**Background**
Small-batch machine shops want parts carried between machines without fixed conveyors or a fenced robot at every station. They need a mobile manipulator: a six-axis collaborative arm with a three-finger hand, standing on a battery-driven wheeled base. It drives to a machine, stops, and moves parts between the machine and its own deck. People walk in the same aisles.

**Goals**
- Handle a 5 kg part in the hand, also with the arm fully stretched.
- Bring the wrist at least 300 mm past either long side, over tables 700 to 1,000 mm high.
- Carry 800 N on the deck, with room for a 600 x 400 mm crate beside the arm.
- Work in aisles 1,100 mm wide and line up with machines there.
- Drive at 0.7 m/s or more, and stop from full speed within 0.5 m.
- Work three hours between charges.
- Notice people approaching from any side. No stop may depend on the main computer.
- Let staff move base and arm by hand when the battery is flat.

**Constraints**
- 150 machines a year.
- With the arm folded: at most 1,100 mm long and 900 mm wide. Deck at most 400 mm high. Mass at most 220 kg.
- Indoor factory floors with some dust. One wheel may stand 8 mm above or below the others, and all must keep their grip. Ground clearance at least 30 mm.
- The hand is bought: 24 V, about 2.2 kg. The arm's tool face follows ISO 9409-1-50-4-M6.
- A mid-priced product: cost matters, but not ahead of reliability.
- The maker has machining, sheet metal, welding and assembly. Suppliers offer casting, forging, moulding, extrusion, printing, coating, electronics and drive components.

# The design

**What the aisle and the tables ask for**

A base about 940 x 760 mm sweeps a circle of 1.19 m when it turns on the spot, so it can't turn in a 1.1 m aisle. Two driven wheels with castors therefore lose. Four steered wheels would work, but need eight motors. Four mecanum wheels need four and also run sideways, so I take them.

The arm has links of 380 and 420 mm, so the wrist reaches 800 mm from the shoulder axis. That axis stands 912 mm above the floor, on a 340 mm riser. Over a table the forearm has to lie level, about 60 mm above the top, so that the elbow, 51 mm in radius, and the wrist clear it with the hand tilted slightly up. At 1,000 mm the elbow is then 148 mm above the shoulder axis, and the wrist reaches √(380² − 148²) + 420 = 770 mm. The wider side, with its stop button, lies 404 mm from the centre line, which leaves 366 mm. At 700 mm the elbow is 152 mm below the shoulder axis, and 364 mm is left. A 180 mm riser would leave only about 240 mm at 1,000 mm.

An arm in the middle of the deck leaves 395 mm at each end, too little for the crate. I put it 200 mm from one end.

**Keeping four wheels on the floor**

A mecanum base steers properly only while every wheel carries load. Four rigid wheels fail on an uneven floor. Springs that sink 8 mm under the base would let the stretched arm tilt it.

Instead, each pair of wheels forms an axle on a 20 mm shaft along the centre line. Two jack screws lock the axle under the arm. The other rocks 1° each way to the same kind of screws. The base stands on three points, and 638 mm of track x tan 1° = 11 mm of unevenness.

Each axle is two milled aluminium carriers between two 10 mm S355 plates. I estimate the worst wheel load at 1.5 kN. It hangs 63 mm outside the first 6005 bearing, and the bearings are 32 mm apart, so that bearing takes 1.5 x 95/32 = 4.5 kN. The rollers' side thrust at the motor's peak, 443 N, adds 443 x 101.5/32 = 1.4 kN. The static rating is about 6.5 kN, only a tenth above the two together. The wheel load therefore has to be measured before release, and the bearings set further apart if it is higher.

**Driving and stopping**

For a laden machine of about 273 kg, 1.5 m/s² takes about 410 N and rolling about 80 N. That is 490 x 0.1015/4 = 12 N m per wheel. The geared servos give 22 N m rated and 45 peak. At 480°/s the 203 mm wheels run at 0.85 m/s.

Ramping down at 1.5 m/s² takes 0.24 m and 0.57 s. After 0.6 s the safety controller cuts drive torque and the brakes close. The brakes alone give 4 x 12.5/0.1015 = 493 N. With rolling, which adds 0.3 m/s², that makes 2.9 to 3.3 m/s² on the unladen machine. On a 180 mm riser I estimate that 3.7 m/s² would lift a wheel with the arm stretched out. The 340 mm riser raises the sum of mass times height from about 49 to 57 kg m, which leaves 3.7 x 49/57 = 3.2 m/s².

**Six joints from three cartridges**

Planetary gears with 5 arcmin of play would let the tool face move 1.4 mm at full reach. I use 100:1 strain-wave gears with frameless motors, crossed roller bearings and hollow shafts. One size throughout would put about 5.6 kg more in the wrist, 45 N m at J2. Three sizes, two of each, are the compromise.

Stretched out, with the part's centre at the fingertips, and with estimated masses:

- J2: 9.81 x (5 x 1.10 + 3 x 1.01 + 2.8 x 0.82 + 2 x 0.60 + 5 x 0.41 + 3.6 x 0.19) = 145 N m, against 160 rated and 333 peak.
- J3: 72 N m by the same sum, against 79 and 157.
- J5, and J4 with the wrist bent: about 21 N m, against 29 and 79.
- J1 only accelerates: 13 kg m² to 95°/s in half a second takes 43 N m of 160.
- J6: a part 100 mm off its axis takes 5 N m of 29.

Plain gear sets, at 137 and 67 N m, would leave J2 6 % and J3 7 % over rating in a long hold. The two larger sizes are therefore high-torque sets, which carry about 30 % more in the same space: 178 and 87 N m.

The motors cover the joints' ratings: 2.4, 1.13 and 0.42 N m, times 100 and 70 % efficiency, give 168, 79 and 29 N m. Torque grows with the air gap's diameter squared times its length, so by the small motor's measure the middle one gives 0.42 x 43² x 25/(35² x 14) = 1.13 N m without growing. The brakes hold 250, 120 and 50 N m before losses.

The clamped bearing rings should stay seated to 490, 165 and 135 N m of tilting, an estimate to be tested. The upper arm's 82 x 4 mm tube sees about 20 MPa at J2's peak torque, across its countersinks.

Each finger's 4 N m acts 77 mm from its pivot and presses with 52 N. With friction of 0.5 on two sides that holds 52 N, against the part's 49 N. Heavy parts should rest on the fingers.

**Castings, tube and sheet at 150 a year**

Three housings each take two cartridges at right angles. These and the four link ends are curved and hollow. Milling them from solid wastes metal, and die-casting tools would be spread over few parts. They are sand-cast in A356 over one core, with 1.5° draft on the barrels and extra metal on the machined faces. Plain turned tubes join the link ends.

Cartridge housings are turned, and the caps are printed in nylon. The frame is welded from 40 mm square steel tube on a 3 mm pan. Covers are laser-cut, and the end shells are bent as well.

The deck is 8 mm aluminium. With all 800 N at its side edge, 178 mm outside the posts' centres, a 200 mm strip less one countersink sees 800 x 178/1,941 = 73 MPa. Under the arm, a 15 mm plate carries the riser's screws to four posts. Four aluminium corner stops, 25 mm high, are screwed to the deck and hold the crate on the centre line.

**Seeing people, and stopping without the computer**

Two 270° scanners stand in opposite corners of a 33 mm slot between body and deck. Nothing else stands where they look: posts, glands and aerial are all in the quarter that neither sweeps. A separate safety controller reads the scanners, two stop buttons, a stop button that the operator wears, and all four wheel encoders.

A release line opens the brakes only while a button is held. If the battery is flat, 48 V at a service port feeds it.

**Power and leads**

A 48 V, 30 Ah pack holds 1,440 Wh, so three hours allow 480 W on average. It slides in as a drawer between the axles, low down. Power and signals run through the hollow joints from board to board.

The bought hand's two leads run outside in loops. They hold J1, J4 and J6 to a third of a turn each way while the hand is plugged in.

**Assembly and service**

Cartridges are built on the bench and screwed into their housings. The frame is welded, its shaft holes reamed in line, and coated. The axles slide in from the side, then their shafts. Battery, shelves and scanners follow, then wheels and covers, and the deck with its riser and crate stops.

The arm goes on link by link. Uneven dowel patterns allow each link only one position, except the forearm, which has to be lined up on its adapter's eight evenly spaced screws. The leads are joined through the cap openings, then the caps close and the hand goes on. A joint is changed as a whole cartridge, and the end shells come off by themselves.

**Check against the brief**

- 5 kg, fully stretched: met by the joints, missed by the grip while the hand points down. J2 and J3 are rated a tenth above their estimated loads, so they can hold the part for long. A pure friction grip on 5 kg has only 6 % to spare, and is to be tested. To keep the part from falling, it must lie on the lower fingers while the hand is level, and on ledges at the fingertips while the hand points down; heavy parts then have to stand on strips, so that the ledges get under them. Friction alone may carry half, 2.6 kg. The ledges' shape, their hold on the bought fingers and their weight have to be worked out.
- Wrist past the side: met, with 366 mm at 1,000 mm tables and 364 mm at 700 mm. Even if lower scanners take up the full 900 mm of width, √(380² − 152²) + 420 − 450 = 318 mm is left.
- Deck load and crate: met with the load near the centre line. I estimate that all 800 N on a corner at the load end would lean the base 1° onto its stop, the price of standing on three points. The four stops therefore hold the crate on the centre line, and its load must be centred within 150 mm of its middle, lengthways and sideways. The base leans when the weight passes the line from the rocking axle's shaft to a wheel under the arm. With the arm stretched out across that line, machine and part keep about 17 kg m inside it, and 800 N at the crate's middle adds 81.5 x 0.056 = 5 kg m. That allows 22/81.5 = 0.27 m toward the line, and 150 mm both ways takes 0.21 m. The 5 kg m then left don't outlast a stop: at 1.5 m/s² machine and part alone take 57 x 1.5/9.81 = 9 kg m. With a load on the deck the base must therefore drive with the arm folded, which gives back about (145 - 0.56 x 72)/9.81 = 11 kg m with the forearm level over the deck. The load must then also be centred within 100 mm, which gives back 81.5 x 0.07 = 6. That makes 22, against (64 + 81.5 x 0.55) x 1.5/9.81 = 17 kg m with the upper arm upright and the load's weight 0.2 m above the deck. If the brakes alone stop it, (493 + 80)/273 = 2.1 m/s² takes 23, and the base leans; weaker wheel brakes would cure that. Leaning while the base brakes is to be tested. The buyer has yet to be asked about these limits on load and arm.
- Aisle: met by moving sideways; 791 mm of width leaves 154 mm on each side. How closely the base lines up with a machine isn't shown, and has to be measured.
- Speed: met, 0.85 m/s against 0.7.
- Stopping: to be tested; 0.24 m plus the scanners' reaction. So is braking with the arm stretched out, where up to 3.3 m/s² passes the 3.2 that would lift a wheel. Weaker wheel brakes have to be worked out first; until then the base may drive only with the arm folded. A switch that tells the safety controller so isn't in the model yet.
- Three hours: to be tested.
- People: missed for feet and anyone lying down, who can pass beneath the scan plane near 260 mm; the rest is to be tested. This is the price of the slot under the deck. The scanners must look out well below 200 mm, the trade's measure for someone lying down, with fields that allow for feet. The wheels then force them outside the body's corners; the length, width and wrist reach this costs have to be worked out.
- Stops without the computer: met by the circuit, to be proven in test.
- Moving by hand: to be tested. The brakes can be released, but the gears must be turned by hand, and a flat battery needs an outside 48 V supply, which still has to be chosen.
- Size: met, 966 x 791 mm over buttons, screws and socket; deck 352 mm, against 400. With the upper arm upright and the forearm level over the deck, the closed hand ends 420 + 170 + 12 + 130 - 270 = 462 mm from the middle, inside the deck's 470. With the scanners outside the corners, it has to be checked again against 1,100 x 900 mm.
- Mass: met on paper. The target weight is 164 kg; adding up the groups gives 186 kg, against 220.
- Uneven floor: met, 11 mm against 8, except while a load on the deck's corner leans the base onto its stop.
- Ground clearance: met, against 30 mm: 35 mm under the screw ends, and about 31 mm at the corner when the base leans onto its stop on a level floor.
- Dust: filtered fans and wheel housings, to be tested.
- Tool face: met, with four M6 and a 6 mm dowel hole on a 50 mm circle, a 63 mm boss and a 31.5 mm recess.
- Cost: not costed; it has to be worked out for 150 a year before release.

With 5 kg at full reach the lightest wheel keeps an estimated 200 N, which also needs a test.

The lower scanners and the ledges at the fingertips are not in the model that follows. Both hold up its release, as do the wheel brakes.

design.py (build123d, millimetres) builds the pieces and their assembly, and ends with product, the parts list, where each made piece names the folder of its shop programs. Its other words: bodies: what moves as one, the first standing still; joins: how the copies of a body hold; joints: a tree, each at 0 in the pose drawn; stops: copies that meet at the end of a range; couples: gears, screws, belts and cables; rolls: how it runs on the floor; cables: drawn only; order: each copy with the way it comes from, and how far; show: about six seconds of the product at work; along: threaded on before the wire is fixed; carries: the load of its use; yearly: how many are made in a year; spec: the ratings, loads, sizes and flows of such a product; drives: what moves each axis; tools: tool points with their payload. Part 1 of 5:

FILE: design.py
"""Mobile manipulator: a six-axis collaborative arm with a three-finger hand on a mecanum base."""
import functools
import math
from types import SimpleNamespace as Sizes

from build123d import *


YEARLY = 150
UP = (Align.CENTER, Align.CENTER, Align.MIN)
DOWN = (Align.CENTER, Align.CENTER, Align.MAX)
FLIP = Rot(180, 0, 0)
LEAD = 0.5  # lead-in chamfer of bores and spigots
EDGE_BREAK, COVERED_HOLE = 0.3, 25  # on the cut edges of large sheets, except round holes under that size, which a screw, nut or gland covers
PLAY = 0.04  # of pilots and bonded seats, taken off the shaft or added to the bore
GRIP = 0.01  # interference of a bearing's turning ring on its seat
PRESS = 0.03  # interference of pins, keys and plain bushes
SLIP = 0.1  # of a dowel in the piece that slides on over it: takes up the scatter of the two hole patterns
LINK_SLIP = 0.05  # the same in the links and the tool flange, where both patterns are reamed on the mill
PRINT_PLAY = 0.6  # across the diameter of printed rings
REAM_ROOM = 0.5  # a blind hole is reamed so much deeper than its dowel goes, and drilled as much deeper again
DRILL_POINT = 118
PITCH = {2.5: 0.45, 3: 0.5, 4: 0.7, 5: 0.8, 6: 1, 8: 1.25, 10: 1.5, 20: 1.5, 22: 1.5}
CLEAR = {2.5: 2.9, 3: 3.4, 4: 4.5, 5: 5.5, 6: 6.6, 8: 9, 10: 11}
SINK = {3: 6.72, 4: 8.96, 5: 11.2, 6: 13.44, 8: 17.92}  # heads of ISO 10642
CAP_HEAD = {2.5: 4.5, 3: 5.5, 4: 7, 5: 8.5, 6: 10, 8: 13, 10: 16}  # heads of ISO 4762
BUTTON_HEAD = {2.5: (4.7, 1.4), 3: (5.7, 1.65), 4: (7.6, 2.2), 5: (9.5, 2.75), 6: (10.5, 3.3)}  # heads of ISO 7380
WASHER_M8 = Sizes(bore=8.4, d=15, t=1.6)  # ISO 7092

# ---------------------------------------------------------------- arm: axes and pose
ARM_X = -270
RISER_D, RISER_H = 150, 340
SHOULDER_H, UPPER_ARM, FOREARM, TOOL_FACE = 220, 380, 420, 170
POSE = Sizes(j1=-12, j2=39, j3=104, j4=-5, j5=-23)
LIMIT = Sizes(j1=360, j2=135, j3=150, j4=360, j5=150, j6=360)

# ---------------------------------------------------------------- arm: castings
# Each has its pitch axis on Z and its neck along X. radius: of the barrel; z0, z1: its two faces; r0, r1: their edge radii;
# neck: where the section has become a circle of neck_r round the height mid; hold: how far the face z1 stays level.
DRAFT = 1.5
SHOULDER = Sizes(radius=62, z0=-62, z1=64, r0=22, r1=2, mid=0, neck=135, neck_r=60, hold=58, wall=5.5)
ELBOW = Sizes(radius=51, z0=-53, z1=64, r0=18, r1=2, mid=0, neck=127, neck_r=51, hold=50, wall=5.5)
WRIST = Sizes(radius=42, z0=-42, z1=44, r0=10, r1=2, mid=0, neck=92, neck_r=41, hold=40, wall=5)
UPPER_ROOT = Sizes(radius=61.5, z0=65, z1=150, r0=1.5, r1=11, mid=107, neck=108, neck_r=41, hold=46, wall=6)
UPPER_HEAD = Sizes(radius=49.5, z0=65, z1=148, r0=1.5, r1=10, mid=107, neck=68, neck_r=41, hold=36, wall=6)
FORE_HEAD = Sizes(radius=41.5, z0=45, z1=115, r0=1.5, r1=9, mid=73, neck=68, neck_r=27, hold=28, wall=6)
# The forearm's swan neck: x along J4, radius, offset toward the cap side
FORE_ROOT_ROWS = [(133, 51, 0), (150, 50.3, 0), (167, 48, 0), (184, 44.5, 2), (201, 39.5, 13), (218, 34.5, 32), (235, 30.5, 53), (252, 28, 68), (269, 27, 73)]
FORE_ROOT_ROOM = [(131, 41.5, 0), (150, 41.3, 0), (167, 39.5, 0), (184, 34.5, 1.5), (201, 31, 12), (218, 26.5, 31), (235, 23, 53), (252, 20.5, 68), (271, 18, 73)]
STOCK, LAND = 1.5, 0.6  # left on the faces of castings that are machined; how far their two machined lands stand out

# ---------------------------------------------------------------- arm: joint cartridges, three sizes
# z = 0 is the face that seats in the module, +z the output. Gear: strain wave cup set, 100 to 1, with a large-bore wave generator.
RATIO = 100
MOTOR_FLANGE, SPLINE_Z, PILOT_H = 6, 10, 1.5
STACK_TOP, AIR_GAP, ROTOR_OVER = -2.5, 0.6, 2
SHAFT_D, SHAFT_BORE, SHAFT_FLAT, SHAFT_SHOULDER = 20, 14, 9, 23
TUBE_D, TUBE_BORE = 13, 11
TUBE_BEARING = Sizes(od=15, length=10)
B6804 = Sizes(d=20, od=32, b=7, split=23.8)
WAVE_WASHER, REAR_WALL, WASHER_RING = 0.6, 9, 1.5
# Three seals shut the grease in: round the wave generator's hub, between cable tube and motor shaft, and round the output flange
LIP_SEAL = Sizes(d=22, od=28, b=4, z=7.3, boss=31, top=12)
V_RING = Sizes(d=12.2, od=19, b=4.5)  # d: before it is stretched on
RUNNER = Sizes(od=22, t=1, spigot=16, seat=3)  # the V-ring's unbroken counterface, over the end of the shaft's flat
X_RING = Sizes(cord=1.78, groove=2.1, depth=1.3, z=1.4)
GEAR_HOLES, FLEX_HOLES, LINK_HOLES, TIE_ROOM = 12, 8, 8, 2
LINK_PINS_AT = (0, 90, 180)  # a link goes on one way only
BRAKE_PCD, BRAKE_TAP, LEAD_HOLE = 42, 7.5, 6
BOARD_D, BOARD_HOLE, BOARD_PCD, BOARD_T, STANDOFF = 54, 14, 44, 1.6, 8
BOARD_SCREWS_AT, BRAKE_SCREWS_AT, LEADS_AT, BOARD_TURN = 60, 30, 120, 30
SINK_BLOCK = Sizes(inner=38, half_angle=70, notch_r=22.3, notch=13, pad=0.5)  # the heat sink under the board's bridge
# Behind the brake's back: the ends of motor shaft and cable tube, on which the rings stop, and the rings' tracks. The heads read across 0.2 to 1 mm
ENCODER = Sizes(shaft_end=1.5, tube_end=6, track=5, gap=0.6, lip=1)
READ_HEADS = [(10.5, 300), (15.5, 240)]  # radius and angle, over the output ring and the motor ring
WIRE_D, WIRE_PITCH, WIRE_LIFT = 3.2, 3.3, 6.7
TERMINALS, BUS_SOCKETS = (18.2, 9.3), (19.6, 2.15)  # each a pair about the X axis; plus is on the -Y side
PHASE_HOLES, BRAKE_LEAD = (24.3, 4, 1.75), (23, 215)  # radius, pitch and diameter; radius and angle
BUSH = Sizes(throat=10.4, hub=17, rim=20, under=3, top=5, tongue=11, tie_x=10.3, end=14.2)
TIE = Sizes(w=2.5, t=1)
GROMMET = Sizes(d=16, free=17.4, h=6, shoulder=3)
# motor: rated and peak torque and current. rated, peak: at the joint, through a gear of 70 %
# flex_pin, link_pin: diameter and length of the dowels. The flexspline's screws (12.9) hold 600, 245 and 85 N m by friction; its two dowels clock it, and bear only if it slips
# nip: how far the clamp disc stands off the flange's hub until its screws draw it home. On an inner ring 0 to 0.075 under width it then presses with 30 to 61, 15 to 61 and 16 to 50 kN,
# so the ring stays seated to 490, 165 and 135 N m of tilting moment
LARGE = Sizes(name="Shoulder", gear=32, od=110, pcd=100, m=5, spline=14, pd=81.28, cup=23.8, pilot=90, cup_room=83, boss=52, boss_bore=26, boss_pcd=40,
              flex_m=8, flex_screw=30, flex_tap=17.5, flex_pin=(5, 20), flex_pin_pcd=45, ring_id=60, ring_od=90, ring_b=13, race=74.2, roller=4.9, nip=0.15, bearing_z=52, top=70, face=76,
              flange_d=78, link_pcd=68, link_m=5, link_screw=18, link_pin=(5, 12), link_pilot=50, floor=8, mount_screw=80,
              stator=85, stack=23, ends=5.5, gap_d=63, rotor_bore=51, rim=2.2, barrel=90, wall_z=-32, lead_r=36, lead_d=2, brake_d=68, brake_l=13, brake_nm=2.5,
              motor_nm=(2.4, 4.8), amps=(10.5, 21), rated=160, peak=333, speed=95, grams=(445, 178, 240, 291, 174, 191, 173, 127, 290, 45))
MEDIUM = Sizes(name="Elbow", gear=25, od=85, pcd=75, m=4, spline=10, pd=63.5, cup=21.8, pilot=67, cup_room=65, boss=40, boss_bore=20, boss_pcd=30,
               flex_m=6, flex_screw=25, flex_tap=14.5, flex_pin=(4, 16), flex_pin_pcd=34, ring_id=40, ring_od=65, ring_b=10, race=52, roller=3.8, nip=0.1, bearing_z=45, top=60, face=65,
               flange_d=56, link_pcd=46, link_m=4, link_screw=16, link_pin=(5, 12), link_pilot=32, floor=8, mount_screw=70,
               stator=60, stack=25, ends=4.5, gap_d=43, rotor_bore=33, rim=1.8, barrel=65, wall_z=-33, lead_r=25, lead_d=1.6, brake_d=58, brake_l=12, brake_nm=1.2,
               motor_nm=(1.13, 2.3), amps=(7.3, 15), rated=79, peak=157, speed=150, grams=(210, 84, 110, 170, 76, 111, 93, 67, 180, 30))
SMALL = Sizes(name="Wrist", gear=20, od=70, pcd=62, m=3, spline=7.5, pd=50.8, cup=21.3, pilot=55, cup_room=52, boss=32, boss_bore=16, boss_pcd=24,
              flex_m=4, flex_screw=20, flex_tap=11, flex_pin=(3, 14), flex_pin_pcd=24, ring_id=30, ring_od=55, ring_b=10, race=42.1, roller=3.8, nip=0.1, bearing_z=41, top=55, face=59,
              flange_d=46, link_pcd=38, link_m=4, link_screw=14, link_pin=(4, 10), link_pilot=26, floor=6, mount_screw=60,
              stator=50, stack=14, ends=4, gap_d=35, rotor_bore=26, rim=1.6, barrel=55, wall_z=-22, lead_r=20.5, lead_d=1.4, brake_d=52, brake_l=11, brake_nm=0.5,
              motor_nm=(0.42, 1.2), amps=(4.4, 12.6), rated=29, peak=82, speed=180, grams=(130, 56, 60, 69, 44, 49, 71, 49, 125, 22))
for j in (LARGE, MEDIUM, SMALL):
    j.stack_z = STACK_TOP - j.stack
    j.back = j.wall_z - REAR_WALL
    j.brake_z = j.back - j.brake_l
    j.board_z = j.brake_z - STANDOFF
    j.spline_top = SPLINE_Z + j.spline
    j.boss_z = j.spline_top + j.cup
    j.boss_t = round(0.084 * j.pd, 1)
    j.bearing_top = j.bearing_z + j.ring_b
    j.hub_z = j.bearing_z + 2.1
    j.boss_face = j.boss_z - j.boss_t
    j.flex_pin_in = j.boss_face + j.flex_pin[1] - j.hub_z
    j.flex_pin_hole, j.link_pin_hole = j.flex_pin[0] + SLIP, j.link_pin[0] + LINK_SLIP
    j.shaft_z = (j.brake_z - ENCODER.shaft_end, j.spline_top + 3)
    j.grommet_z = j.face + 2 - GROMMET.h
    j.tube_z = (j.brake_z - ENCODER.tube_end, j.grommet_z - GROMMET.shoulder)

# ---------------------------------------------------------------- arm: modules, links and caps
CAP_L, CAP_M, CAP_S = Sizes(d=95, opening=78, pcd=85), Sizes(d=74, opening=56, pcd=64), Sizes(d=60, opening=46, pcd=52)
CAP_RIM, CAP_CROWN, CAP_SEAT, CAP_WALL = 3.5, 5.5, 2, 6
LEAD_NOTCH = Sizes(d=16, land=2.5)  # under a link's cap: here the harness comes up out of the tube, clear of the screws' heads
# body: its casting; pitch_z, roll_x: where its two cartridges seat; ring: thickness of the rings they are screwed to; gap: length of the gap ring
SHOULDER_MODULE = Sizes(body=SHOULDER, joint=LARGE, pitch_z=50, roll_x=116, ring=14, cap=CAP_M, gap=5)
ELBOW_MODULE = Sizes(body=ELBOW, joint=MEDIUM, pitch_z=48, roll_x=108, ring=12, cap=CAP_S, gap=5)
WRIST_MODULE = Sizes(body=WRIST, joint=SMALL, pitch_z=36, roll_x=89, ring=8, cap=CAP_S, gap=3)
UPPER_TUBE = Sizes(d=82, bore=74, spigot=30, spigot_bore=62, screw_at=17, m=4, screw=10)
FORE_TUBE = Sizes(d=54, bore=48, spigot=22, spigot_bore=36, screw_at=13, m=3, screw=8)
SEAM, TUBE_SCREWS, SUNK = 2.5, 4, 0.3
UPPER_ROOT_END = Sizes(body=UPPER_ROOT, module=SHOULDER_MODULE, cap=CAP_L, tube=UPPER_TUBE)
UPPER_HEAD_END = Sizes(body=UPPER_HEAD, module=ELBOW_MODULE, cap=CAP_M, tube=UPPER_TUBE)
FORE_HEAD_END = Sizes(body=FORE_HEAD, module=WRIST_MODULE, cap=CAP_S, tube=FORE_TUBE)
UPPER_TUBE.length = UPPER_ARM - UPPER_ROOT.neck - UPPER_HEAD.neck - 2 * SEAM
FORE_TUBE.length = FOREARM - FORE_ROOT_ROWS[-1][0] - FORE_HEAD.neck - 2 * SEAM
ADAPTER = Sizes(d=76, t=10, recess=58, screws=8, seat_r=45, sunk=3.5, m=4, screw=14, tap=8.5)
FOOT = Sizes(d=150, skirt=38, top_d=121, h=79, room=116, pcd=136, seat=14, slot=16, socket_z=26, socket_m=20, socket_r=73, socket_face=28, socket_tap=12.5, socket_depth=15)
LEAD_WAY = Sizes(w=14, x=(48, 56), top=24)  # from the socket's back down under the foot's floor, which stays shut toward J1
FOOT.face = SHOULDER_H - SHOULDER_MODULE.roll_x - LARGE.face
RISER_BORE, RISER_SPIGOT, RISER_PLAY, RISER_TAP = 110, 2.5, 0.2, 20
RISER_PIN = Sizes(d=6, length=16, pressed=9)
RISER_PIN.hole = RISER_PIN.d + SLIP
SLEEVE = Sizes(d=80, start=7, end=71, room=62, pcd=72, screws=6, tap=7, pin=(3, 8), button_z=64.5, button_m=8, button_tap=12)
SLEEVE.pin_hole = SLEEVE.pin[0] + LINK_SLIP
# Tool flange ISO 9409-1-50-4-M6: 63 h8 boss, 31.5 H7 recess, 6 H7 dowel hole
TOOL = Sizes(t=TOOL_FACE - WRIST_MODULE.roll_x - SLEEVE.end, pcd=50, boss=63, boss_h=6, recess=31.5, recess_depth=6, dowel=6, spigot=1.5, relief=58)
COUPLING = Sizes(d=102, t=12, pcd=92)
HAND_ROWS = [(0, 96, 100, 44), (14, 106, 120, 42), (28, 116, 134, 36), (44, 120, 136, 30), (58, 114, 126, 28), (68, 100, 104, 26)]  # z, two widths, corner radius
FINGER = Sizes(y=50, z=52, apart=33, width=28, pin=8, opens=60)

# ---------------------------------------------------------------- base
LENGTH, WIDTH, DECK_TOP, DECK_CORNER = 940, 760, 352, 22
RIM_H, RIM_T, DECK_T = 75, 2, 8
CLEARANCE, BODY_TOP, COVER_T, BODY_CORNER = 40, 244, 1.5, 20
BODY_X, BODY_Y = LENGTH / 2 - 2, WIDTH / 2 - 2
WHEELBASE, WHEEL_R, ARCH_R = 475, 101.5, 107
INNER_X, OUTER_X, SEAM_GAP = 100, 370, 0.5  # the frame's stations; the covers part at the inner ones
COVER_SCREW_Z, COVER_SCREW_OFF, TOP_SCREW_Y = (62, 222), 10, 355
COVER_HOLE = 5.5  # for M4: takes up the scatter of the welded frame
CLINCH = {3: Sizes(hole=4.2, d=6.3, h=1.5), 4: Sizes(hole=5.4, d=7.9, h=2), 6: Sizes(hole=8.7, d=11, h=4)}  # self-clinching nuts
RIVET_NUT = Sizes(hole=6, head=7, length=9, thread=4.5)  # M4, countersunk, as set
BEAM, BEAM_WALL, BEAM_R, FLOOR_T, UPRIGHT_T = 40, 2.5, 4, 3, 5
FLOOR_TOP, FRAME_TOP = CLEARANCE + FLOOR_T, BODY_TOP - COVER_T
BEAM_Y = BODY_Y - COVER_T - UPRIGHT_T
POST_D, POST_Y, POST_TAP = 25, 200, 24
ARM_PLATE = Sizes(t=15, margin=22, waist=60, waist_r=90)
DECK_UNDER = DECK_TOP - DECK_T
RIM_BRACKET = Sizes(flat=30, tall=60, t=5, wide=40, deck_in=18, deck_apart=20, screws_down=(14, 50), end_y=25)
# Four corner stops round a 600 x 400 crate; without them their threads take a fixture. seat: of the screws' heads
CRATE_STOP = Sizes(x=137, room=(604, 404), leg=50, w=20, t=25, seat=17, holes=[(10, -15), (-15, 10)])
TIE_DOWN_M = 6
# Two stop buttons stand 24 proud of the rim, at the load end and on the far side
RIM_STOP = Sizes(end_y=-150, side_x=-400, z=312, hole=56, wide=60)
GROMMET_AT, GROMMET_HOLE, GROMMET_BORE = (-416, -32), 32, 26
# What stands in the open slot stays in the quarter that neither scanner sweeps, between the two
GLAND = Sizes(m=16, hole=16.2, x=404, apart=32, h=23, bore=10.2, stop_at=(-262, 105), release_y=(-122, -90))
AERIAL = Sizes(at=(0, 220), d=46, h=12, m=16)
SPLITTER = Sizes(d=18, length=85, at=(-288, -158, 412), lean=-4)
PANEL = Sizes(w=90, h=48, t=3, z=171, screws=(82, 40), cut=(62, 28), inlet_screws=69, fuse_z=208)
SCANNER = Sizes(x=429, y=-325, w=68, l=78, z=186, body=60, head_d=62, head=29, screws=50)
SCANNER_BRACKET = Sizes(t=3, reach=66, y=(-366, -238), top=238, screws_y=(-272, -250), gap=2, jacks=((-20, -20), (-20, 20), (20, 0)))  # three screws level the scanner, two draw it down on them
SCANNER_BRACKET.z = SCANNER.z - SCANNER_BRACKET.gap - SCANNER_BRACKET.t
FAN = Sizes(side=80, t=25, flange=4, screws=71.5, y=150, z=140, slots=7, slot=5, pitch=9, filter=4)
SWITCH_HOLE, SWITCH_Z, KEY_Y, RELEASE_Y = 22.3, 200, 0, 60
BATTERY = Sizes(w=136, l=420, h=135, ear=22, ear_t=5, screws=(100, 444), grips=280)
# The drawer slides between the inner beams, 1 clear of each; its ears run under the rails. rear, front: its two ends
TRAY = Sizes(w=2 * INNER_X - BEAM - 2, t=3, rear=-250, front=340, side=28, ear=BEAM - 1, ear_l=30, pull=(130, 70), grip=(100, 28), screws=(100, 305))
RAIL = Sizes(w=20, t=5, over=8, stop_y=345, screw=14)
SHELF = Sizes(w=216, l=400, t=3, posts=(190, 300), post_h=100, ear=10)
SHELF_Z = FLOOR_TOP + SHELF.post_h + SHELF.t
# The bought boxes: length, width, height; on their shelves they slide out under the upper beam
BOXES = {"Wheel drive": (130, 70, 36), "Computer": (170, 124, 55), "Safety relay": (110, 45, 55), "Radio and inertial unit": (80, 44, 30),
         "Converter": (140, 58, 40), "Contactor": (60, 44, 55), "Main fuse": (64, 28, 34), "Fuse block": (120, 34, 32), "Brake resistor": (160, 30, 32),
         "Precharge relay": (60, 30, 32), "Charge fuse": (40, 28, 30), "Signal fuse block": (90, 40, 32), "Stop receiver": (80, 44, 30)}
FLOOR_X = 428  # of the boxes on the floor pan, which cools them
FLOOR_BOXES = {name: Pos(end * FLOOR_X, y, FLOOR_TOP) * Rot(0, 0, 90) for name, end, y in (("Brake resistor", 1, -20), ("Precharge relay", 1, 165), ("Signal fuse block", 1, -195), ("Stop receiver", -1, 150))}
CONTROL_BOXES = [("Wheel drive", -162), ("Computer", -58), ("Safety relay", 36), ("Radio and inertial unit", 92), ("Wheel drive", 162)]
POWER_BOXES = [("Wheel drive", -162), ("Converter", -92), ("Main fuse", -41), ("Contactor", 3), ("Contactor", 55), ("Fuse block", 102), ("Wheel drive", 162)]

# Wheel corner: origin on the wheel's axis in the carrier's outer face, +Z outward
CARRIER = Sizes(y=265, t=55, half=43, corner=3, lip=41, lip_t=3, holes_down=(15, 35), holes_apart=30, m=8, screw=25, tap=17, pin=(8, 20))
CARRIER.mid = CARRIER.y - CARRIER.t / 2
CARRIER.pin_hole = CARRIER.pin[0] + SLIP
B6005 = Sizes(d=25, od=47, b=12, split=32)
GEARMOTOR = Sizes(side=60, pilot=50, pilot_h=4, pcd=70, shaft=14, shaft_l=30, key=5)  # 60 mm planetary face
MOTOR_SOCKETS = (-CARRIER.t - 150, -CARRIER.t - 190)  # power and encoder
# Each axle is two carriers between two plates, on a shaft along the base's centre line. The one under the arm is locked by two jack screws. The other rocks, one degree
# either way to the same screws, so the base stands on three points: no spring lets it pitch, and all four wheels keep their load over a step or dip of 11
AXLE = Sizes(z=FLOOR_TOP + BEAM / 2, rocks=1, shaft=20, t=10, end=(-9, 36), middle=(-17, 29), belly=40, waist=110, shoulder=200)  # end, middle: a plate's edges, from the shaft
AXLE.length = OUTER_X - INNER_X + BEAM
AXLE_BUSH = Sizes(od=23, length=11.5, flange=30, t=1.5)
AXLE_SPACER = Sizes(bore=21, od=25, play=0.1)
BRIDGE = Sizes(w=40, t=12, z=204.5)
JACK = Sizes(m=10, length=80, tip=7.6, flats=16, head=6.4, nut=8.4)
JACK.gap = round((CARRIER.mid + JACK.tip / 2) * math.tan(math.radians(AXLE.rocks)), 2)
DRIVER_HOLE = 9  # in the upper beams: it vents the weld, and lets a driver down to the screw that keeps the axle's shaft
HOUSING = Sizes(r=ARCH_R + 2, t=1.5, y=(CARRIER.y + 10, BODY_Y - COVER_T - 1))  # over each wheel
BEARING_SPACER, STOP_RING = 20, 3.8
WHEEL_Z = 54  # the wheel's middle plane
HUB = Sizes(d=68, half=44, spigot=42, end=50, bore=30, key=8, over_key=18.3, pcd=54, screws=8, tap=12)  # DIN 6885 keyway
WHEEL_KEY = Sizes(length=70, tall=7, depth=4)
WHEEL_CAP = Sizes(d=38, t=6)
ROLLERS, ROLLER_PHASE = 8, 21
ROLLER = Sizes(r=22, half=51, end_r=14.8, seat=52.1, core_r=17, core_end_r=12.8, bore=18, axle=8, axle_l=118, washer=1, sleeve=(9, 12), m=5, screw=8, tap=10, spot=10)
ROLLER.at = WHEEL_R - ROLLER.r
B608 = Sizes(d=8, od=22, b=7, split=12.5)
PLATE = Sizes(r=96, outer=51.5, inner=47.5, dish_d=114, edge=2, lug_top=30, lug_back=44.5, lug_root=68, notch=70, notch_r=5)


# ================================================================ helpers
def polar(radius, angle):
    return radius * math.cos(math.radians(angle)), radius * math.sin(math.radians(angle))


def circle_of(pcd, count, start=0):
    """The places of a bolt circle."""
    return [polar(pcd / 2, start + 360 * k / count) for k in range(count)]


def half_section(points):
    """The sketch of a turned piece: corners as (diameter, z), or (diameter, z, chamfer)."""
    with BuildSketch(Plane.XZ) as sketch:
        with BuildLine():
            Polyline([(d / 2, z) for d, z in chamfered(points)], close=True)
        make_face()
    return sketch.sketch


def chamfered(points):
    """A half section with each of its chamfers as two corners."""
    out = []
    for before, p, after in zip([points[-1], *points], points, [*points[1:], points[0]]):
        for q in (before, after) if len(p) > 2 else ():
            share = p[2] / math.hypot((q[0] - p[0]) / 2, q[1] - p[1])
            out.append((p[0] + (q[0] - p[0]) * share, p[1] + (q[1] - p[1]) * share))
        out += [p] * (len(p) == 2)
    return out


def ease(t, power=1):
    t = min(max(t, 0), 1)
    return (t * t * (3 - 2 * t)) ** power


def knuckle_section(k, x):
    """A knuckle's outline across X: sides drafted from the parting at mid, four round corners."""
    t, late = x / k.neck, (x - k.hold) / (k.neck - k.hold)
    half = k.radius + (k.neck_r - k.radius) * ease(t)
    right, left, faces = [], [], []
    for z, r, way in ((k.z0, k.r0, -1), (k.z1, k.r1, 1)):
        z += (k.mid + way * k.neck_r - z) * ease(late)
        r += (k.neck_r - 0.5 - r) * ease(t, 1.7)
        lean = math.radians(DRAFT)
        centre = half - (abs(z - k.mid) - r) * math.tan(lean) - r / math.cos(lean)
        faces.append([(half, k.mid), *((centre + r * math.cos(a), z - way * r * (1 - math.sin(a))) for a in (lean, math.pi / 4, math.pi / 2))])
    edges = []
    for side, points in ((1, faces[1]), (-1, faces[1][::-1]), (-1, faces[0]), (1, faces[0][::-1])):
        p = [Vector(x, side * y, z) for y, z in points]
        if points[0][1] == k.mid:
            edges += [Edge.make_line(p[0], p[1]), Edge.make_three_point_arc(*p[1:]), Edge.make_line(p[3], Vector(x, -p[3].Y, p[3].Z))]
        else:
            edges += [Edge.make_three_point_arc(*p[:3]), Edge.make_line(p[2], p[3])]
    return Wire(edges)


def knuckle(k):
    """A barrel about Z that flows into a round neck along X."""
    neck = Solid.make_loft([knuckle_section(k, k.neck * step / 8) for step in range(9)])
    half = Face(knuckle_section(k, 0)).split(Plane.XZ, keep=Keep.BOTTOM)
    return Solid.revolve(half, 180, Axis.Z).fuse(neck).solid()


def swan_neck(rows):
    """A smooth solid along X through circles (x, radius, z)."""
    return Solid.make_loft([Wire.make_circle(r, Plane((x, 0, z), x_dir=(0, 0, -1), z_dir=(1, 0, 0))) for x, r, z in rows])


def rod(d, z0, z1, places=((0, 0),), at=Plane.XY, mode=Mode.ADD):
    """Adds cylinders along the Z of at to the piece being built."""
    with Locations(at):
        with Locations(*[(x, y, min(z0, z1)) for x, y in places]):
            Cylinder(d / 2, abs(z1 - z0), align=UP, mode=mode)


def bore(d, z0, z1, places=((0, 0),), at=Plane.XY):
    rod(d, z0, z1, places, at, Mode.SUBTRACT)


def drilled_depth(m, depth):
    """How deep the tap drill goes for a thread of that depth."""
    return depth + 2 * PITCH[m]


def tapped(m, z, depth, places=((0, 0),), at=Plane.XY):
    """Blind threads from the face z; a negative depth goes down."""
    bore(m, z, z + depth, places, at)
    bore(m - PITCH[m], z, z + math.copysign(drilled_depth(m, abs(depth)), depth), places, at)


def reamer_drill(d):
    return round(20 * (d - 0.25)) / 20


def dowel_holes(d, z, depth, places=((0, 0),), at=Plane.XY):
    """Blind holes for dowels that go in so deep from the face z; a negative depth goes down."""
    room = math.copysign(REAM_ROOM, depth)
    bore(d, z, z + depth + room, places, at)
    bore(reamer_drill(d), z, z + depth + 2 * room, places, at)


def countersunk(m, z, depth, places=((0, 0),), at=Plane.XY, sunk=0):
    """Holes for countersunk screws, down from the face z."""
    top = SINK[m] + 2 * sunk
    with Locations(at):
        with Locations(*[(x, y, z) for x, y in places]):
            Cone(CLEAR[m] / 2, top / 2, (top - CLEAR[m]) / 2, align=DOWN, mode=Mode.SUBTRACT)
    bore(CLEAR[m], z, z - depth, places, at)


def cut_edges(sheet, t):
    """Where the cut faces of a sheet of that thickness meet its two sides."""
    cuts = sheet.faces().filter_by(lambda face: 2 * face.area < t * sum(edge.length for edge in face.edges()))
    sides = (sheet.faces() - cuts).edges()
    return [edge for edge in cuts.edges() if edge in sides and not (edge.is_closed and 2 * edge.radius < COVERED_HOLE)]


def grid(x, y):
    return [(a * x / 2, b * y / 2) for a, b in ((1, 1), (-1, 1), (-1, -1), (1, -1))]


def along_x(x=0, z=0):
    """A frame whose Z runs along X."""
    return Pos(x, 0, z) * Rot(0, 90, 0)


def radial(z, count, start=0):
    """Frames round the Z axis whose own Z points outward."""
    return [Rot(0, 0, start + 360 * k / count) * Pos(0, 0, z) * Rot(0, 90, 0) for k in range(count)]


def ring_section(d, od, z0, z1, edge=0.0):
    return [(a, z, edge)[:3 if edge else 2] for a, z in ((d, z0), (od, z0), (od, z1), (d, z1))]


def make_ring(d, od, z0, z1, edge=0.0):
    with BuildPart() as ring:
        revolve(half_section(ring_section(d, od, z0, z1, edge)), Axis.Z)
    return ring.part


# ================================================================ joint cartridge: made pieces
def gear_holes(j, ties=None):
    """The gear's twelve screws: every third ties the cartridge together, the others go on into the module."""
    return [p for k, p in enumerate(circle_of(j.pcd, GEAR_HOLES)) if ties is None or ties == (k % 3 == 0)]


def link_holes(j):
    return circle_of(j.link_pcd, LINK_HOLES, 180 / LINK_HOLES)


def flex_holes(j):
    return circle_of(j.boss_pcd, FLEX_HOLES)


def link_pins(j):
    return [polar(j.link_pcd / 2, angle) for angle in LINK_PINS_AT]


def flex_pins(j):
    return circle_of(j.flex_pin_pcd, 2, 180 / FLEX_HOLES)


BRAKE_HOLES, BOARD_HOLES = circle_of(BRAKE_PCD, 3, BRAKE_SCREWS_AT), circle_of(BOARD_PCD, 3, BOARD_SCREWS_AT)


def motor_housing_section(j):
    seat, room = j.wall_z - B6804.b - WAVE_WASHER, j.stator - 2 * j.rim + 0.6
    return [(27, j.back), (j.barrel - PLAY, j.back, 1), (j.barrel - PLAY, 0), (j.od, 0, LEAD), (j.od, MOTOR_FLANGE, LEAD), (j.stator + PLAY, MOTOR_FLANGE, LEAD),
            (j.stator + PLAY, j.stack_z), (room, j.stack_z), (room, j.wall_z), (B6804.od + 0.02, j.wall_z, LEAD), (B6804.od + 0.02, seat), (27, seat)]


def make_motor_housing(j):
    with BuildPart() as housing:
        revolve(half_section(motor_housing_section(j)), Axis.Z)
        bore(j.m, 0, MOTOR_FLANGE, gear_holes(j, True))
        bore(CLEAR[j.m], 0, MOTOR_FLANGE, gear_holes(j, False))
        bore(3, j.back, j.wall_z, BRAKE_HOLES)
        bore(LEAD_HOLE, j.back, j.wall_z, [polar(j.lead_r, LEADS_AT)])
    return housing.part


SHIELD_RECESS = SPLINE_Z - PILOT_H - 0.2


def motor_shield_section(j):
    """Before the recess for the circular spline's pilot is cut round the seal's boss."""
    s, boss = LIP_SEAL, min(j.gap_d + 1, 42)
    return [(B6804.od, 0, LEAD), (boss, 0), (boss, 4), (j.stator, 4, LEAD), (j.stator, MOTOR_FLANGE), (j.od, MOTOR_FLANGE, LEAD), (j.od, SPLINE_Z, LEAD),
            (s.boss, SPLINE_Z), (s.boss, s.top, 0.3), (s.od - 2, s.top), (s.od - 2, s.z + s.b), (s.od, s.z + s.b), (s.od, B6804.b, 0.3), (B6804.od, B6804.b)]


def make_motor_shield(j):
    with BuildPart() as shield:
        revolve(half_section(motor_shield_section(j)), Axis.Z)
        revolve(half_section(ring_section(LIP_SEAL.boss, j.pilot + PLAY, SHIELD_RECESS, SPLINE_Z)), Axis.Z, mode=Mode.SUBTRACT)
        bore(CLEAR[j.m], MOTOR_FLANGE, SPLINE_Z, gear_holes(j))
    return shield.part


def motor_shaft_section(j, stock=0):
    """stock: on the diameter of the journals, for grinding."""
    (rear, front), stop, seat, journal = j.shaft_z, j.stack_z - ROTOR_OVER, j.rotor_bore - PLAY, SHAFT_D + GRIP + stock
    return [(SHAFT_BORE, rear + TUBE_BEARING.length), (TUBE_BEARING.od, rear + TUBE_BEARING.length), (TUBE_BEARING.od, rear, 0.3), (journal, rear, LEAD), (journal, j.wall_z), (SHAFT_SHOULDER, j.wall_z), (SHAFT_SHOULDER, stop - 2), (j.rotor_bore + 4, stop - 2), (j.rotor_bore + 4, stop),
            (seat, stop), (seat, -1, LEAD), (SHAFT_SHOULDER, -1), (SHAFT_SHOULDER, 0), (journal, 0),
            (journal, j.spline_top), (19, j.spline_top), (19, j.spline_top + 1.3), (journal, j.spline_top + 1.3), (journal, front, LEAD),  # groove DIN 471
            (RUNNER.spigot, front, 0.3), (RUNNER.spigot, front - RUNNER.seat), (SHAFT_BORE, front - RUNNER.seat)]


def shaft_flats(j):
    """From and to along the shaft: under the wave generator and under the brake's hub."""
    return [(B6804.b + 1, j.shaft_z[1]), (j.shaft_z[0], j.back - 0.5)]


def make_motor_shaft(j):
    with BuildPart() as shaft:
        revolve(half_section(motor_shaft_section(j)), Axis.Z)
        for z0, z1 in shaft_flats(j):
            with Locations((SHAFT_FLAT, 0, z0)):
                Box(5, SHAFT_D, z1 - z0, align=(Align.MIN, Align.CENTER, Align.MIN), mode=Mode.SUBTRACT)
    return shaft.part


def seal_runner_section(stock=0):
    """Bonded into the shaft's end, z = 0, once wave generator and circlip are on. stock: on its face, for grinding."""
    r, spigot, end = RUNNER, RUNNER.spigot - PLAY, LEAD - RUNNER.seat
    return [(SHAFT_BORE, end), (spigot, end, 0.3), (spigot, 0), (r.od, 0), (r.od, r.t + stock, 0.3), (SHAFT_BORE, r.t + stock, 0.3)]


def make_seal_runner():
    with BuildPart() as runner:
        revolve(half_section(seal_runner_section()), Axis.Z)
    return runner.part


def bearing_housing_section(j):
    z0, z1, ledge = j.spline_top, j.bearing_top + PILOT_H, j.race + 4
    return [(j.pilot + PLAY, z0, 0.3), (j.od, z0, LEAD), (j.od, z1, LEAD), (j.ring_od, z1, LEAD), (j.ring_od, j.bearing_z), (ledge, j.bearing_z), (ledge, j.boss_z + 0.6),
            (j.cup_room, j.boss_z + 0.6, 1.5), (j.cup_room, z0 + PILOT_H + 0.2), (j.pilot + PLAY, z0 + PILOT_H + 0.2)]


def make_bearing_housing(j):
    with BuildPart() as housing:
        revolve(half_section(bearing_housing_section(j)), Axis.Z)
        bore(CLEAR[j.m], j.spline_top, j.top, gear_holes(j))
    return housing.part


def clamp_ring_section(j):
    z0, z1, seal = j.bearing_top, j.bearing_top + PILOT_H + 0.1, j.flange_d + 0.5
    return [(seal, z0, LEAD), (j.ring_od - PLAY, z0, 0.3), (j.ring_od - PLAY, z1), (j.od, z1, 0.3), (j.od, j.top, 0.3), (seal, j.top, 0.3)]


def make_clamp_ring(j):
    with BuildPart() as ring:
        revolve(half_section(clamp_ring_section(j)), Axis.Z)
        bore(CLEAR[j.m], j.bearing_top, j.top, gear_holes(j))
    return ring.part


def clamp_disc_section(j):
    """Its rim lands on the bearing's inner ring and clamps it to the flange's shoulder, before its spigot meets the hub."""
    nose, spigot, hole, top = j.boss_bore - PLAY, j.ring_id - PLAY, TUBE_D + 0.3, j.hub_z - j.nip
    return [(hole, j.boss_z - 3), (nose, j.boss_z - 3, 0.3), (nose, j.boss_z), (j.boss, j.boss_z), (j.boss + 1, j.boss_z + 0.5),  # the cup's bottom flexes in this relief
            (j.race - 3, j.boss_z + 0.5, 0.3), (j.race - 3, j.bearing_z, 0.3), (spigot, j.bearing_z), (spigot, top, 0.3), (hole, top)]


def make_clamp_disc(j):
    with BuildPart() as disc:
        revolve(half_section(clamp_disc_section(j)), Axis.Z)
        bore(CLEAR[j.flex_m], j.boss_z, j.hub_z, flex_holes(j))
        bore(j.flex_pin_hole, j.boss_z, j.hub_z, flex_pins(j))
    return disc.part


def seal_groove(j):
    """Its diameter, and from and to along the flange."""
    return j.flange_d - 2 * X_RING.depth, j.bearing_top + X_RING.z, j.bearing_top + X_RING.z + X_RING.groove


def output_flange_section(j):
    z, land, pilot, (root, z0, z1) = j.bearing_top, j.race - 3, j.link_pilot - PLAY, seal_groove(j)
    return [(TUBE_D, j.hub_z, LEAD), (j.ring_id + GRIP, j.hub_z, LEAD), (j.ring_id + GRIP, z), (land, z), (land, z + 0.5), (j.flange_d, z + 0.5),
            (j.flange_d, z0), (root, z0), (root, z1), (j.flange_d, z1), (j.flange_d, j.face, LEAD), (pilot, j.face), (pilot, j.face + 2, LEAD),
            (GROMMET.d, j.face + 2, LEAD), (GROMMET.d, j.grommet_z), (TUBE_BORE, j.grommet_z, LEAD), (TUBE_BORE, j.tube_z[1]), (TUBE_D, j.tube_z[1])]


def make_output_flange(j):
    with BuildPart() as flange:
        revolve(half_section(output_flange_section(j)), Axis.Z)
        tapped(j.flex_m, j.hub_z, j.flex_tap, flex_holes(j))
        dowel_holes(j.flex_pin[0] - PRESS, j.hub_z, j.flex_pin_in, flex_pins(j))
        bore(j.link_m, j.bearing_top, j.face, link_holes(j))
        dowel_holes(j.link_pin[0] - PRESS, j.face, -j.link_pin[1] / 2, link_pins(j))
    return flange.part


def make_washer_ring(d, od, m, holes):
    """Spreads the load of a circle of screw heads, and covers the dowels between them."""
    with BuildPart() as ring:
        rod(od, 0, WASHER_RING)
        bore(d, 0, WASHER_RING)
        bore(CLEAR[m], 0, WASHER_RING, holes)
    return ring.part


def make_flex_washer(j):
    return make_washer_ring(TUBE_D + 2, j.boss, j.flex_m, flex_holes(j))


def make_link_washer(j):
    """It goes in through the cap's opening."""
    return make_washer_ring(j.link_pilot, j.flange_d - 0.6, j.link_m, link_holes(j))


def cable_tube_section(j):
    """Ground outside: it is the journal of the bush in the motor shaft."""
    return ring_section(TUBE_BORE, TUBE_D - PLAY, *j.tube_z, 0.3)


def make_cable_tube(j):
    with BuildPart() as tube:
        revolve(half_section(cable_tube_section(j)), Axis.Z)
    return tube.part


def make_cable_bush():
    """A trumpet in the board's hole that keeps the harness off board and tube, with a tongue to tie it to; z = 0 is the board's face."""
    b, shank, end = BUSH, BOARD_HOLE - PRINT_PLAY, -BOARD_T - 0.4
    with BuildPart() as bush:
        revolve(half_section([(b.throat, end, 0.3), (shank, end, 0.3), (shank, 0), (b.hub, 0), (b.hub, b.under), (b.rim, b.under), (b.rim, b.top), (b.rim - 1, b.top),
                              (b.throat + 4.4, b.top - 1), (b.throat, b.under / 2)]), Axis.Z)
        with BuildSketch(Plane.XY.offset(b.under)):
            with Locations((b.end, 0)):
                Rectangle(b.end, b.tongue, align=(Align.MAX, Align.CENTER))
                Rectangle(b.end - b.tie_x - TIE.w - 0.2, b.tongue + 2 * TIE.t, align=(Align.MAX, Align.CENTER))
            Circle(b.rim / 2 - 0.5, mode=Mode.SUBTRACT)
        extrude(amount=b.top - b.under)
    return bush.part


def make_drive_board():
    """Its parts face away from the motor; it is fitted turned over about X, and by BOARD_TURN about Z."""
    with BuildPart() as board:
        Cylinder(BOARD_D / 2, BOARD_T, align=UP)
        bore(BOARD_HOLE, 0, BOARD_T)
        bore(3.2, 0, BOARD_T, circle_of(BOARD_PCD, 3, BOARD_TURN - BOARD_SCREWS_AT))
        bore(PHASE_HOLES[2], 0, BOARD_T, [(PHASE_HOLES[0], k * PHASE_HOLES[1]) for k in (-1, 0, 1)], Rot(0, 0, BOARD_TURN - LEADS_AT))
    return board.part


SINK_HOLES = [polar(BOARD_PCD / 2, s * (LEADS_AT - BOARD_SCREWS_AT)) for s in (-1, 1)]


def make_heat_sink(height=STANDOFF - SINK_BLOCK.pad):
    """Two of the board's screws clamp it and its pad between the bridge and the brake; the motor's leads come up through its notch, on X."""
    s = SINK_BLOCK
    with BuildPart() as block:
        with BuildSketch():
            Circle(BOARD_D / 2)
            Circle(s.inner / 2, mode=Mode.SUBTRACT)
            Polygon((0, 0), polar(BOARD_D, -s.half_angle), (2 * BOARD_D, 0), polar(BOARD_D, s.half_angle), align=None, mode=Mode.INTERSECT)
            with Locations((s.notch_r, 0)):
                RectangleRounded(BOARD_D, s.notch, 1.5, align=(Align.MIN, Align.CENTER), mode=Mode.SUBTRACT)
        extrude(amount=height)
        bore(CLEAR[3], 0, height, SINK_HOLES)
    return block.part


# ================================================================ joint cartridge: bought pieces
def make_circular_spline(j):
    with BuildPart() as ring:
        rod(j.od, SPLINE_Z, j.spline_top)
        rod(j.pilot, SPLINE_Z - PILOT_H, j.spline_top + PILOT_H)
        bore(1.002 * j.pd, 0, j.top)
        bore(CLEAR[j.m], 0, j.top, gear_holes(j))
    return ring.part


def make_flexspline(j):
    d, t, z = 0.993 * j.pd, 0.012 * j.pd, j.boss_z
    with BuildPart() as cup:
        revolve(half_section([(j.boss_bore, z), (j.boss, z), (j.boss, z - t / 2), (d - t, z - t / 2, 3.5 * t), (d - t, j.spline_top + t), (d, j.spline_top), (d, SPLINE_Z),
                              (d - 3 * t, SPLINE_Z), (d - 3 * t, z - 1.5 * t, 3 * t), (j.boss, z - 1.5 * t), (j.boss, z - j.boss_t), (j.boss_bore, z - j.boss_t)]), Axis.Z)
        bore(CLEAR[j.flex_m], 0, j.top, flex_holes(j))
        bore(j.flex_pin_hole, 0, j.top, flex_pins(j))  # the set is ordered with these two holes
    return cup.part


def flatted_bore(z0, z1):
    """The bore of a hub on the motor shaft's flat."""
    with BuildSketch(Plane.XY.offset(z0)) as hole:
        Circle((SHAFT_D + PLAY) / 2)
        with Locations((SHAFT_FLAT + PLAY / 2, 0)):
            Rectangle(5, SHAFT_D, align=(Align.MIN, Align.CENTER), mode=Mode.SUBTRACT)
    extrude(hole.sketch, z1 - z0, mode=Mode.SUBTRACT)


def make_wave_generator(j):
    inner, outer, top, s = 0.76 * j.pd, 0.88 * j.pd, j.spline_top, LIP_SEAL
    with BuildPart() as plug:
        revolve(half_section([(0, B6804.b), (s.d, B6804.b, 0.2), (s.d, s.top + 0.6), (s.boss + 2, s.top + 0.6), (s.boss + 2, SPLINE_Z + 0.3), (0.95 * j.pd, SPLINE_Z + 0.3),
                              (0.95 * j.pd, top), (outer, top), (outer, top - 2), (inner, top - 2), (inner, top), (0, top)]), Axis.Z)
        bore(SHAFT_D + PLAY, B6804.b, B6804.b + 1)
        flatted_bore(B6804.b + 1, top)
    return plug.part


def make_stator(j):
    return make_ring(j.gap_d, j.stator, j.stack_z, STACK_TOP)


def make_windings(j):
    with BuildPart() as windings:
        for z in (STACK_TOP, j.stack_z - j.ends):
            revolve(half_section(ring_section(j.gap_d + 2.6, j.stator - 2 * j.rim, z, z + j.ends, 0.8)), Axis.Z)
    return windings.part


def make_rotor(j):
    return make_ring(j.rotor_bore, j.gap_d - 2 * AIR_GAP, j.stack_z - ROTOR_OVER, STACK_TOP + ROTOR_OVER)


def make_roller_bearing_ring(j, outer):
    h, z0, z1 = 0.707 * j.roller, j.bearing_z, j.bearing_top
    face, back, mid = (j.race + 0.5, j.ring_od, (z0 + z1) / 2) if outer else (j.race - 0.5, j.ring_id, (z0 + z1) / 2)
    with BuildPart() as ring:
        revolve(half_section([(back, z0, 0.5), (back, z1, 0.5), (face, z1), (face, mid + h), (face + 2 * h, mid), (face, mid - h), (face, z0)]), Axis.Z)
    return ring.part


def make_brake_body(j):
    with BuildPart() as body:
        revolve(half_section([(27, j.back), (j.brake_d, j.back), (j.brake_d, j.brake_z, 0.5), (27, j.brake_z), (27, j.back - 4.6), (37, j.back - 4.6), (37, j.back - 1.4), (27, j.back - 1.4)]), Axis.Z)
        bore(CLEAR[3], j.back, j.brake_z, BRAKE_HOLES)
        bore(6, j.brake_z, j.brake_z + 3, BRAKE_HOLES)
        bore(3, j.brake_z, j.brake_z + BRAKE_TAP, BOARD_HOLES)
        with Locations(Rot(0, 0, LEADS_AT) * Pos(j.lead_r + 10, 0, j.brake_z)):  # the motor's leads pass here
            Box(20 + LEAD_HOLE, LEAD_HOLE + 1, j.brake_l, align=UP, mode=Mode.SUBTRACT)
    return body.part


def make_brake_disc(j):
    with BuildPart() as disc:
        rod(26, j.back - 0.5, j.brake_z + 1)
        rod(36, j.back - 1.5, j.back - 4.5)
        flatted_bore(j.brake_z, j.back)
    return disc.part


def make_motor_ring():
    """Pressed on until its lip meets the shaft's end, and pulled to change the brake; z = 0 is the brake's back."""
    e, tight = ENCODER, SHAFT_D - GRIP
    end, lip = -e.shaft_end, -e.shaft_end - e.lip
    return make_turned([(tight, 1, 0.3), (26, 1), (26, -0.5), (28, -0.5), (28, lip), (36, lip), (36, -e.track), (26, -e.track), (26, lip), (17, lip), (17, end), (tight, end)])


def make_output_ring():
    """Pressed on until its lip meets the cable tube's end; z = 0 is the brake's back."""
    e, tight = ENCODER, TUBE_D - PLAY - 2 * GRIP
    end, lip = -e.tube_end, -e.tube_end - e.lip
    return make_turned([(tight, 2 - e.track, 0.3), (24, 2 - e.track), (24, -e.track), (15.4, -e.track), (15.4, lip), (TUBE_BORE, lip, 0.3), (TUBE_BORE, end), (tight, end)])


def make_read_head():
    with BuildPart() as head:
        Box(5, 5, STANDOFF - ENCODER.track - ENCODER.gap, align=UP)
    return head.part


def make_ball_bearing_ring(b, outer):
    return make_ring(*((b.split + 0.2, b.od) if outer else (b.d, b.split)), 0, b.b, 0.3)


def make_x_ring(j):
    """Unsqueezed, about its middle plane."""
    h, mid = X_RING.cord / 2, seal_groove(j)[0] + X_RING.cord
    lobes = [(1, -1, 0.25), (0.8, 0), (1, 1, 0.25), (0, 0.8), (-1, 1, 0.25), (-0.8, 0), (-1, -1, 0.25), (0, -0.8)]
    return make_turned([(mid + 2 * h * x, h * z, *edge) for x, z, *edge in lobes])


def make_lip_seal():
    """Its open side faces the grease."""
    s = LIP_SEAL
    return make_turned([(s.d + 1.5, 0), (s.od + 2 * PRESS, 0), (s.od + 2 * PRESS, s.b, 0.3), (s.od - 1.6, s.b), (s.od - 1.6, 1), (s.d + 2.4, 1), (s.d + 2.4, s.b - 0.5),
                        (s.d + 1, s.b - 0.5), (s.d - 0.1, s.b - 1.2)])


def make_v_ring():
    """Its lip runs on the seal runner's face, at z = 0."""
    v, tight = V_RING, V_RING.d
    return make_turned([(tight, 1.2), (v.od - 1.5, 0), (v.od - 0.5, 0), (v.od - 0.5, 0.4), (tight + 2.4, 1.6), (v.od, 1.8), (v.od, v.b - 1.5), (v.od - 2, v.b), (tight, v.b)])


def make_harness_grommet():
    """Slit to go round the three leads, which it grips once it is pushed home."""
    with BuildPart() as grommet:
        revolve(half_section([(0, 0), (GROMMET.free, 0, 1), (GROMMET.free, GROMMET.h, LEAD), (0, GROMMET.h)]), Axis.Z)
        with BuildSketch():
            SlotCenterToCenter(2 * WIRE_PITCH, WIRE_PITCH, rotation=90)
        extrude(amount=GROMMET.h, mode=Mode.SUBTRACT)
    return grommet.part

def make_cable_tie():
    """Round the bush's tongue and the harness, in the bush's frame."""
    tall = WIRE_LIFT + WIRE_PITCH / 2 - BUSH.under
    with BuildPart() as tie:
        with BuildSketch(Plane.YZ.offset(BUSH.tie_x)):
            with Locations((0, BUSH.under + tall / 2)):
                RectangleRounded(BUSH.tongue + 2 * TIE.t, tall + 2 * TIE.t, TIE.t)
                Rectangle(BUSH.tongue, tall, mode=Mode.SUBTRACT)
            with Locations((BUSH.tongue / 2 + TIE.t / 2, BUSH.top + 0.2)):
                Rectangle(3.6, 3.6, align=(Align.MIN, Align.MIN))
        extrude(amount=TIE.w)
    return tie.part


def make_circlip(groove, wide, lug):
    """DIN 471, 1.2 thick, as it sits in its groove."""
    inner = groove / 2
    with BuildPart() as ring:
        with BuildSketch():
            with Locations((0, 0.2 * wide)):
                Circle(inner + 0.8 * wide)
            with Locations((0, -0.6 * inner)):
                Rectangle(12, inner + lug, align=(Align.CENTER, Align.MAX))
            Circle(inner + lug, mode=Mode.INTERSECT)
            Circle(inner, mode=Mode.SUBTRACT)
            Rectangle(4, 2 * inner, align=(Align.CENTER, Align.MAX), mode=Mode.SUBTRACT)
        extrude(amount=1.2)
    return ring.part


def make_standoff(m, flats, length, thread):
    with BuildPart() as post:
        with BuildSketch():
            RegularPolygon(flats / 2, 6, major_radius=False)
        extrude(amount=length)
        rod(m, 0, -thread)
        bore(m, length, length - 2 * m)
    return post.part


def make_screw(kind, m, length):
    """Its origin is the middle of the face that bears on the work (the top of a countersunk head)."""
    tip = [(0, -length), (m, -length, 0.12 * m)]
    if kind == "ISO4762":
        top, head = m, [(m, 0), (CAP_HEAD[m], 0), (CAP_HEAD[m], m, 0.1 * m), (0, m)]
    elif kind == "ISO7380":
        d, top = BUTTON_HEAD[m]
        head = [(m, 0), (d, 0), (d, 0.15 * top), (0.85 * d, 0.55 * top), (0.55 * d, top), (0, top)]
    else:
        top, head = 0, [(m, (m - SINK[m]) / 2), (SINK[m], 0), (0, 0)]
    with BuildPart() as screw:
        revolve(half_section(tip + head), Axis.Z)
        with BuildSketch(Plane.XY.offset(top)):
            RegularPolygon((0.4 if kind == "ISO4762" else 0.31) * m, 6, major_radius=False)
        extrude(amount=-0.45 * m, mode=Mode.SUBTRACT)
    return screw.part


# ================================================================ arm: castings
def cap_holes(cap):
    return circle_of(cap.pcd, 3, 60)


@functools.cache
def cached_knuckle(**sizes):
    return knuckle(Sizes(**sizes))


def land(k, d, z, stock=0):
    """A drafted round land of diameter d at the face z of a knuckle."""
    height, slope = abs(z - k.mid), math.tan(math.radians(DRAFT))
    return Solid.make_cone(d / 2 + height * slope, d / 2 - stock * slope, height + stock, Plane((0, 0, k.mid), z_dir=(0, 0, z - k.mid)))


def casting(k, cap, cap_z, stock=0):
    """The outside of a knuckle, with a land for its cap and one toward its joint."""
    joint_z, edge = (k.z1, k.r1) if cap_z == k.z0 else (k.z0, k.r0)
    skin = cached_knuckle(**{**vars(k), "z0": k.z0 + LAND, "z1": k.z1 - LAND})
    return skin.fuse(land(k, cap.d, cap_z, stock), land(k, 2 * (k.radius - edge - 2), joint_z, stock))


def module_room(module):
    """The cored hollow of a module, between the rings that its two cartridges are screwed to."""
    k = module.body
    with BuildPart() as room:
        add(cached_knuckle(radius=k.radius - k.wall, z0=k.z0 + CAP_WALL, z1=k.z1 - k.wall, r0=k.r0 - k.wall, r1=4, mid=0,
                           neck=module.roll_x - module.ring, neck_r=k.neck_r - k.wall, hold=k.hold - k.wall))
        bore(2 * k.radius - 4, module.pitch_z - module.ring, k.z1)
    return room.part


def make_module_housing(module):
    k, j = module.body, module.joint
    with BuildPart() as housing:
        add(casting(k, module.cap, k.z0))
        add(module_room(module), mode=Mode.SUBTRACT)
        for mouth, lip in ((Pos(0, 0, module.pitch_z), k.z1 - module.pitch_z), (along_x(module.roll_x), k.neck - module.roll_x)):
            bore(j.od + 1, 0, lip + 1, at=mouth)
            bore(j.barrel, -module.ring - 0.5, 0, at=mouth)
            with Locations(mouth):
                Cone(j.barrel / 2, j.barrel / 2 + LEAD, LEAD, align=DOWN, mode=Mode.SUBTRACT)
            bore(j.m, -module.ring - 0.5, 0, gear_holes(j, False), mouth)
            bore(CLEAR[j.m], -TIE_ROOM, 0, gear_holes(j, True), mouth)  # room for the tie screws' tips
        bore(module.cap.opening, k.z0 - 1, k.z0 + CAP_WALL + 1)
        bore(2.5, k.z0 - 1, k.z0 + CAP_WALL + 1, cap_holes(module.cap))
    return housing.part


def output_z(end):
    return end.module.pitch_z + end.module.joint.face


def link_end_room(end):
    """The cored hollow of a link's end; the floor that is screwed to the joint's output stands across it."""
    k, j = end.body, end.module.joint
    with BuildPart() as room:
        add(cached_knuckle(radius=j.od / 2 + 0.7 - STOCK, z0=k.z0 + k.wall, z1=k.z1 - CAP_WALL, r0=3, r1=4, mid=k.mid, neck=k.neck, neck_r=end.tube.spigot_bore / 2, hold=k.hold - 3))
        with Locations((j.link_pcd / 2 + 9, 0, output_z(end))):
            Box(2 * j.od, 2 * j.od, j.floor, align=(Align.MAX, Align.CENTER, Align.MIN), mode=Mode.SUBTRACT)
    return room.part


def spigot_section(tube):
    return [(0, 0), (tube.bore - PLAY, 0), (tube.bore - PLAY, tube.spigot, 1), (0, tube.spigot)]


def spigot_screws(tube):
    """Frames of the radial screws, on a spigot whose shoulder lies at z = 0."""
    return radial(tube.screw_at, TUBE_SCREWS, 45)


def add_spigot(tube, at):
    with Locations(at):
        add(revolve(half_section(spigot_section(tube)), Axis.Z, mode=Mode.PRIVATE))
    bore(tube.spigot_bore, 0, tube.spigot, at=at)
    for screw in spigot_screws(tube):
        bore(tube.m, tube.spigot_bore / 2 - 1, tube.d / 2, at=at * screw)


def lead_notch(cap):
    return (cap.d - LEAD_NOTCH.d) / 2 - LEAD_NOTCH.land, 0


def make_link_end(end):
    k, j, z = end.body, end.module.joint, output_z(end)
    with BuildPart() as link:
        add(casting(k, end.cap, k.z1))
        add(link_end_room(end), mode=Mode.SUBTRACT)
        bore(j.od + 2, k.z0 - 1, z)
        bore(j.link_pilot, z, z + j.floor)
        bore(CLEAR[j.link_m], z, z + j.floor, link_holes(j))
        bore(j.link_pin_hole, z, z + j.floor, link_pins(j))
        bore(end.cap.opening, k.z1 - CAP_WALL - 1, k.z1 + 1)
        bore(LEAD_NOTCH.d, k.z1 - CAP_WALL - 1, k.z1 + 1, [lead_notch(end.cap)])
        bore(2.5, k.z1 - CAP_WALL - 1, k.z1 + 1, cap_holes(end.cap))
        add_spigot(end.tube, along_x(k.neck, k.mid))
    return link.part


ADAPTER_X = ELBOW_MODULE.roll_x + MEDIUM.face
ADAPTER_SCREWS = radial(ADAPTER.t / 2, ADAPTER.screws)


def make_forearm_root():
    (x0, _, _), (x1, _, z1) = FORE_ROOT_ROWS[0], FORE_ROOT_ROWS[-1]
    with BuildPart() as root:
        add(swan_neck(FORE_ROOT_ROWS))
        add(swan_neck(FORE_ROOT_ROOM), mode=Mode.SUBTRACT)
        bore(MEDIUM.od + 2, x0 - 1, ADAPTER_X, at=along_x())
        bore(ADAPTER.d, 0, ADAPTER.t, at=along_x(ADAPTER_X))
        for screw in ADAPTER_SCREWS:
            countersunk(ADAPTER.m, ADAPTER.seat_r + ADAPTER.sunk, 13, at=along_x(ADAPTER_X) * screw, sunk=ADAPTER.sunk)
        add_spigot(FORE_TUBE, along_x(x1, z1))
    return root.part


# ================================================================ arm: turned and printed pieces
def adapter_section():
    a, j = ADAPTER, MEDIUM
    return [(j.link_pilot, 0, LEAD), (a.d - PLAY, 0, LEAD), (a.d - PLAY, a.t, LEAD), (a.recess, a.t), (a.recess, j.floor), (j.link_pilot, j.floor, LEAD)]


def make_forearm_adapter():
    with BuildPart() as adapter:
        revolve(half_section(adapter_section()), Axis.Z)
        bore(CLEAR[MEDIUM.link_m], 0, ADAPTER.t, link_holes(MEDIUM))
        bore(MEDIUM.link_pin_hole, 0, ADAPTER.t, link_pins(MEDIUM))
        for screw in ADAPTER_SCREWS:
            tapped(ADAPTER.m, ADAPTER.d / 2, -ADAPTER.tap, at=screw)
    return adapter.part


def link_tube_section(tube):
    return ring_section(tube.bore, tube.d, 0, tube.length, LEAD)


def link_tube_screws(tube):
    """Frames of the radial screws at its two ends."""
    return [end * screw for end in (Pos(0, 0, -SEAM), Pos(0, 0, tube.length + SEAM) * FLIP) for screw in spigot_screws(tube)]
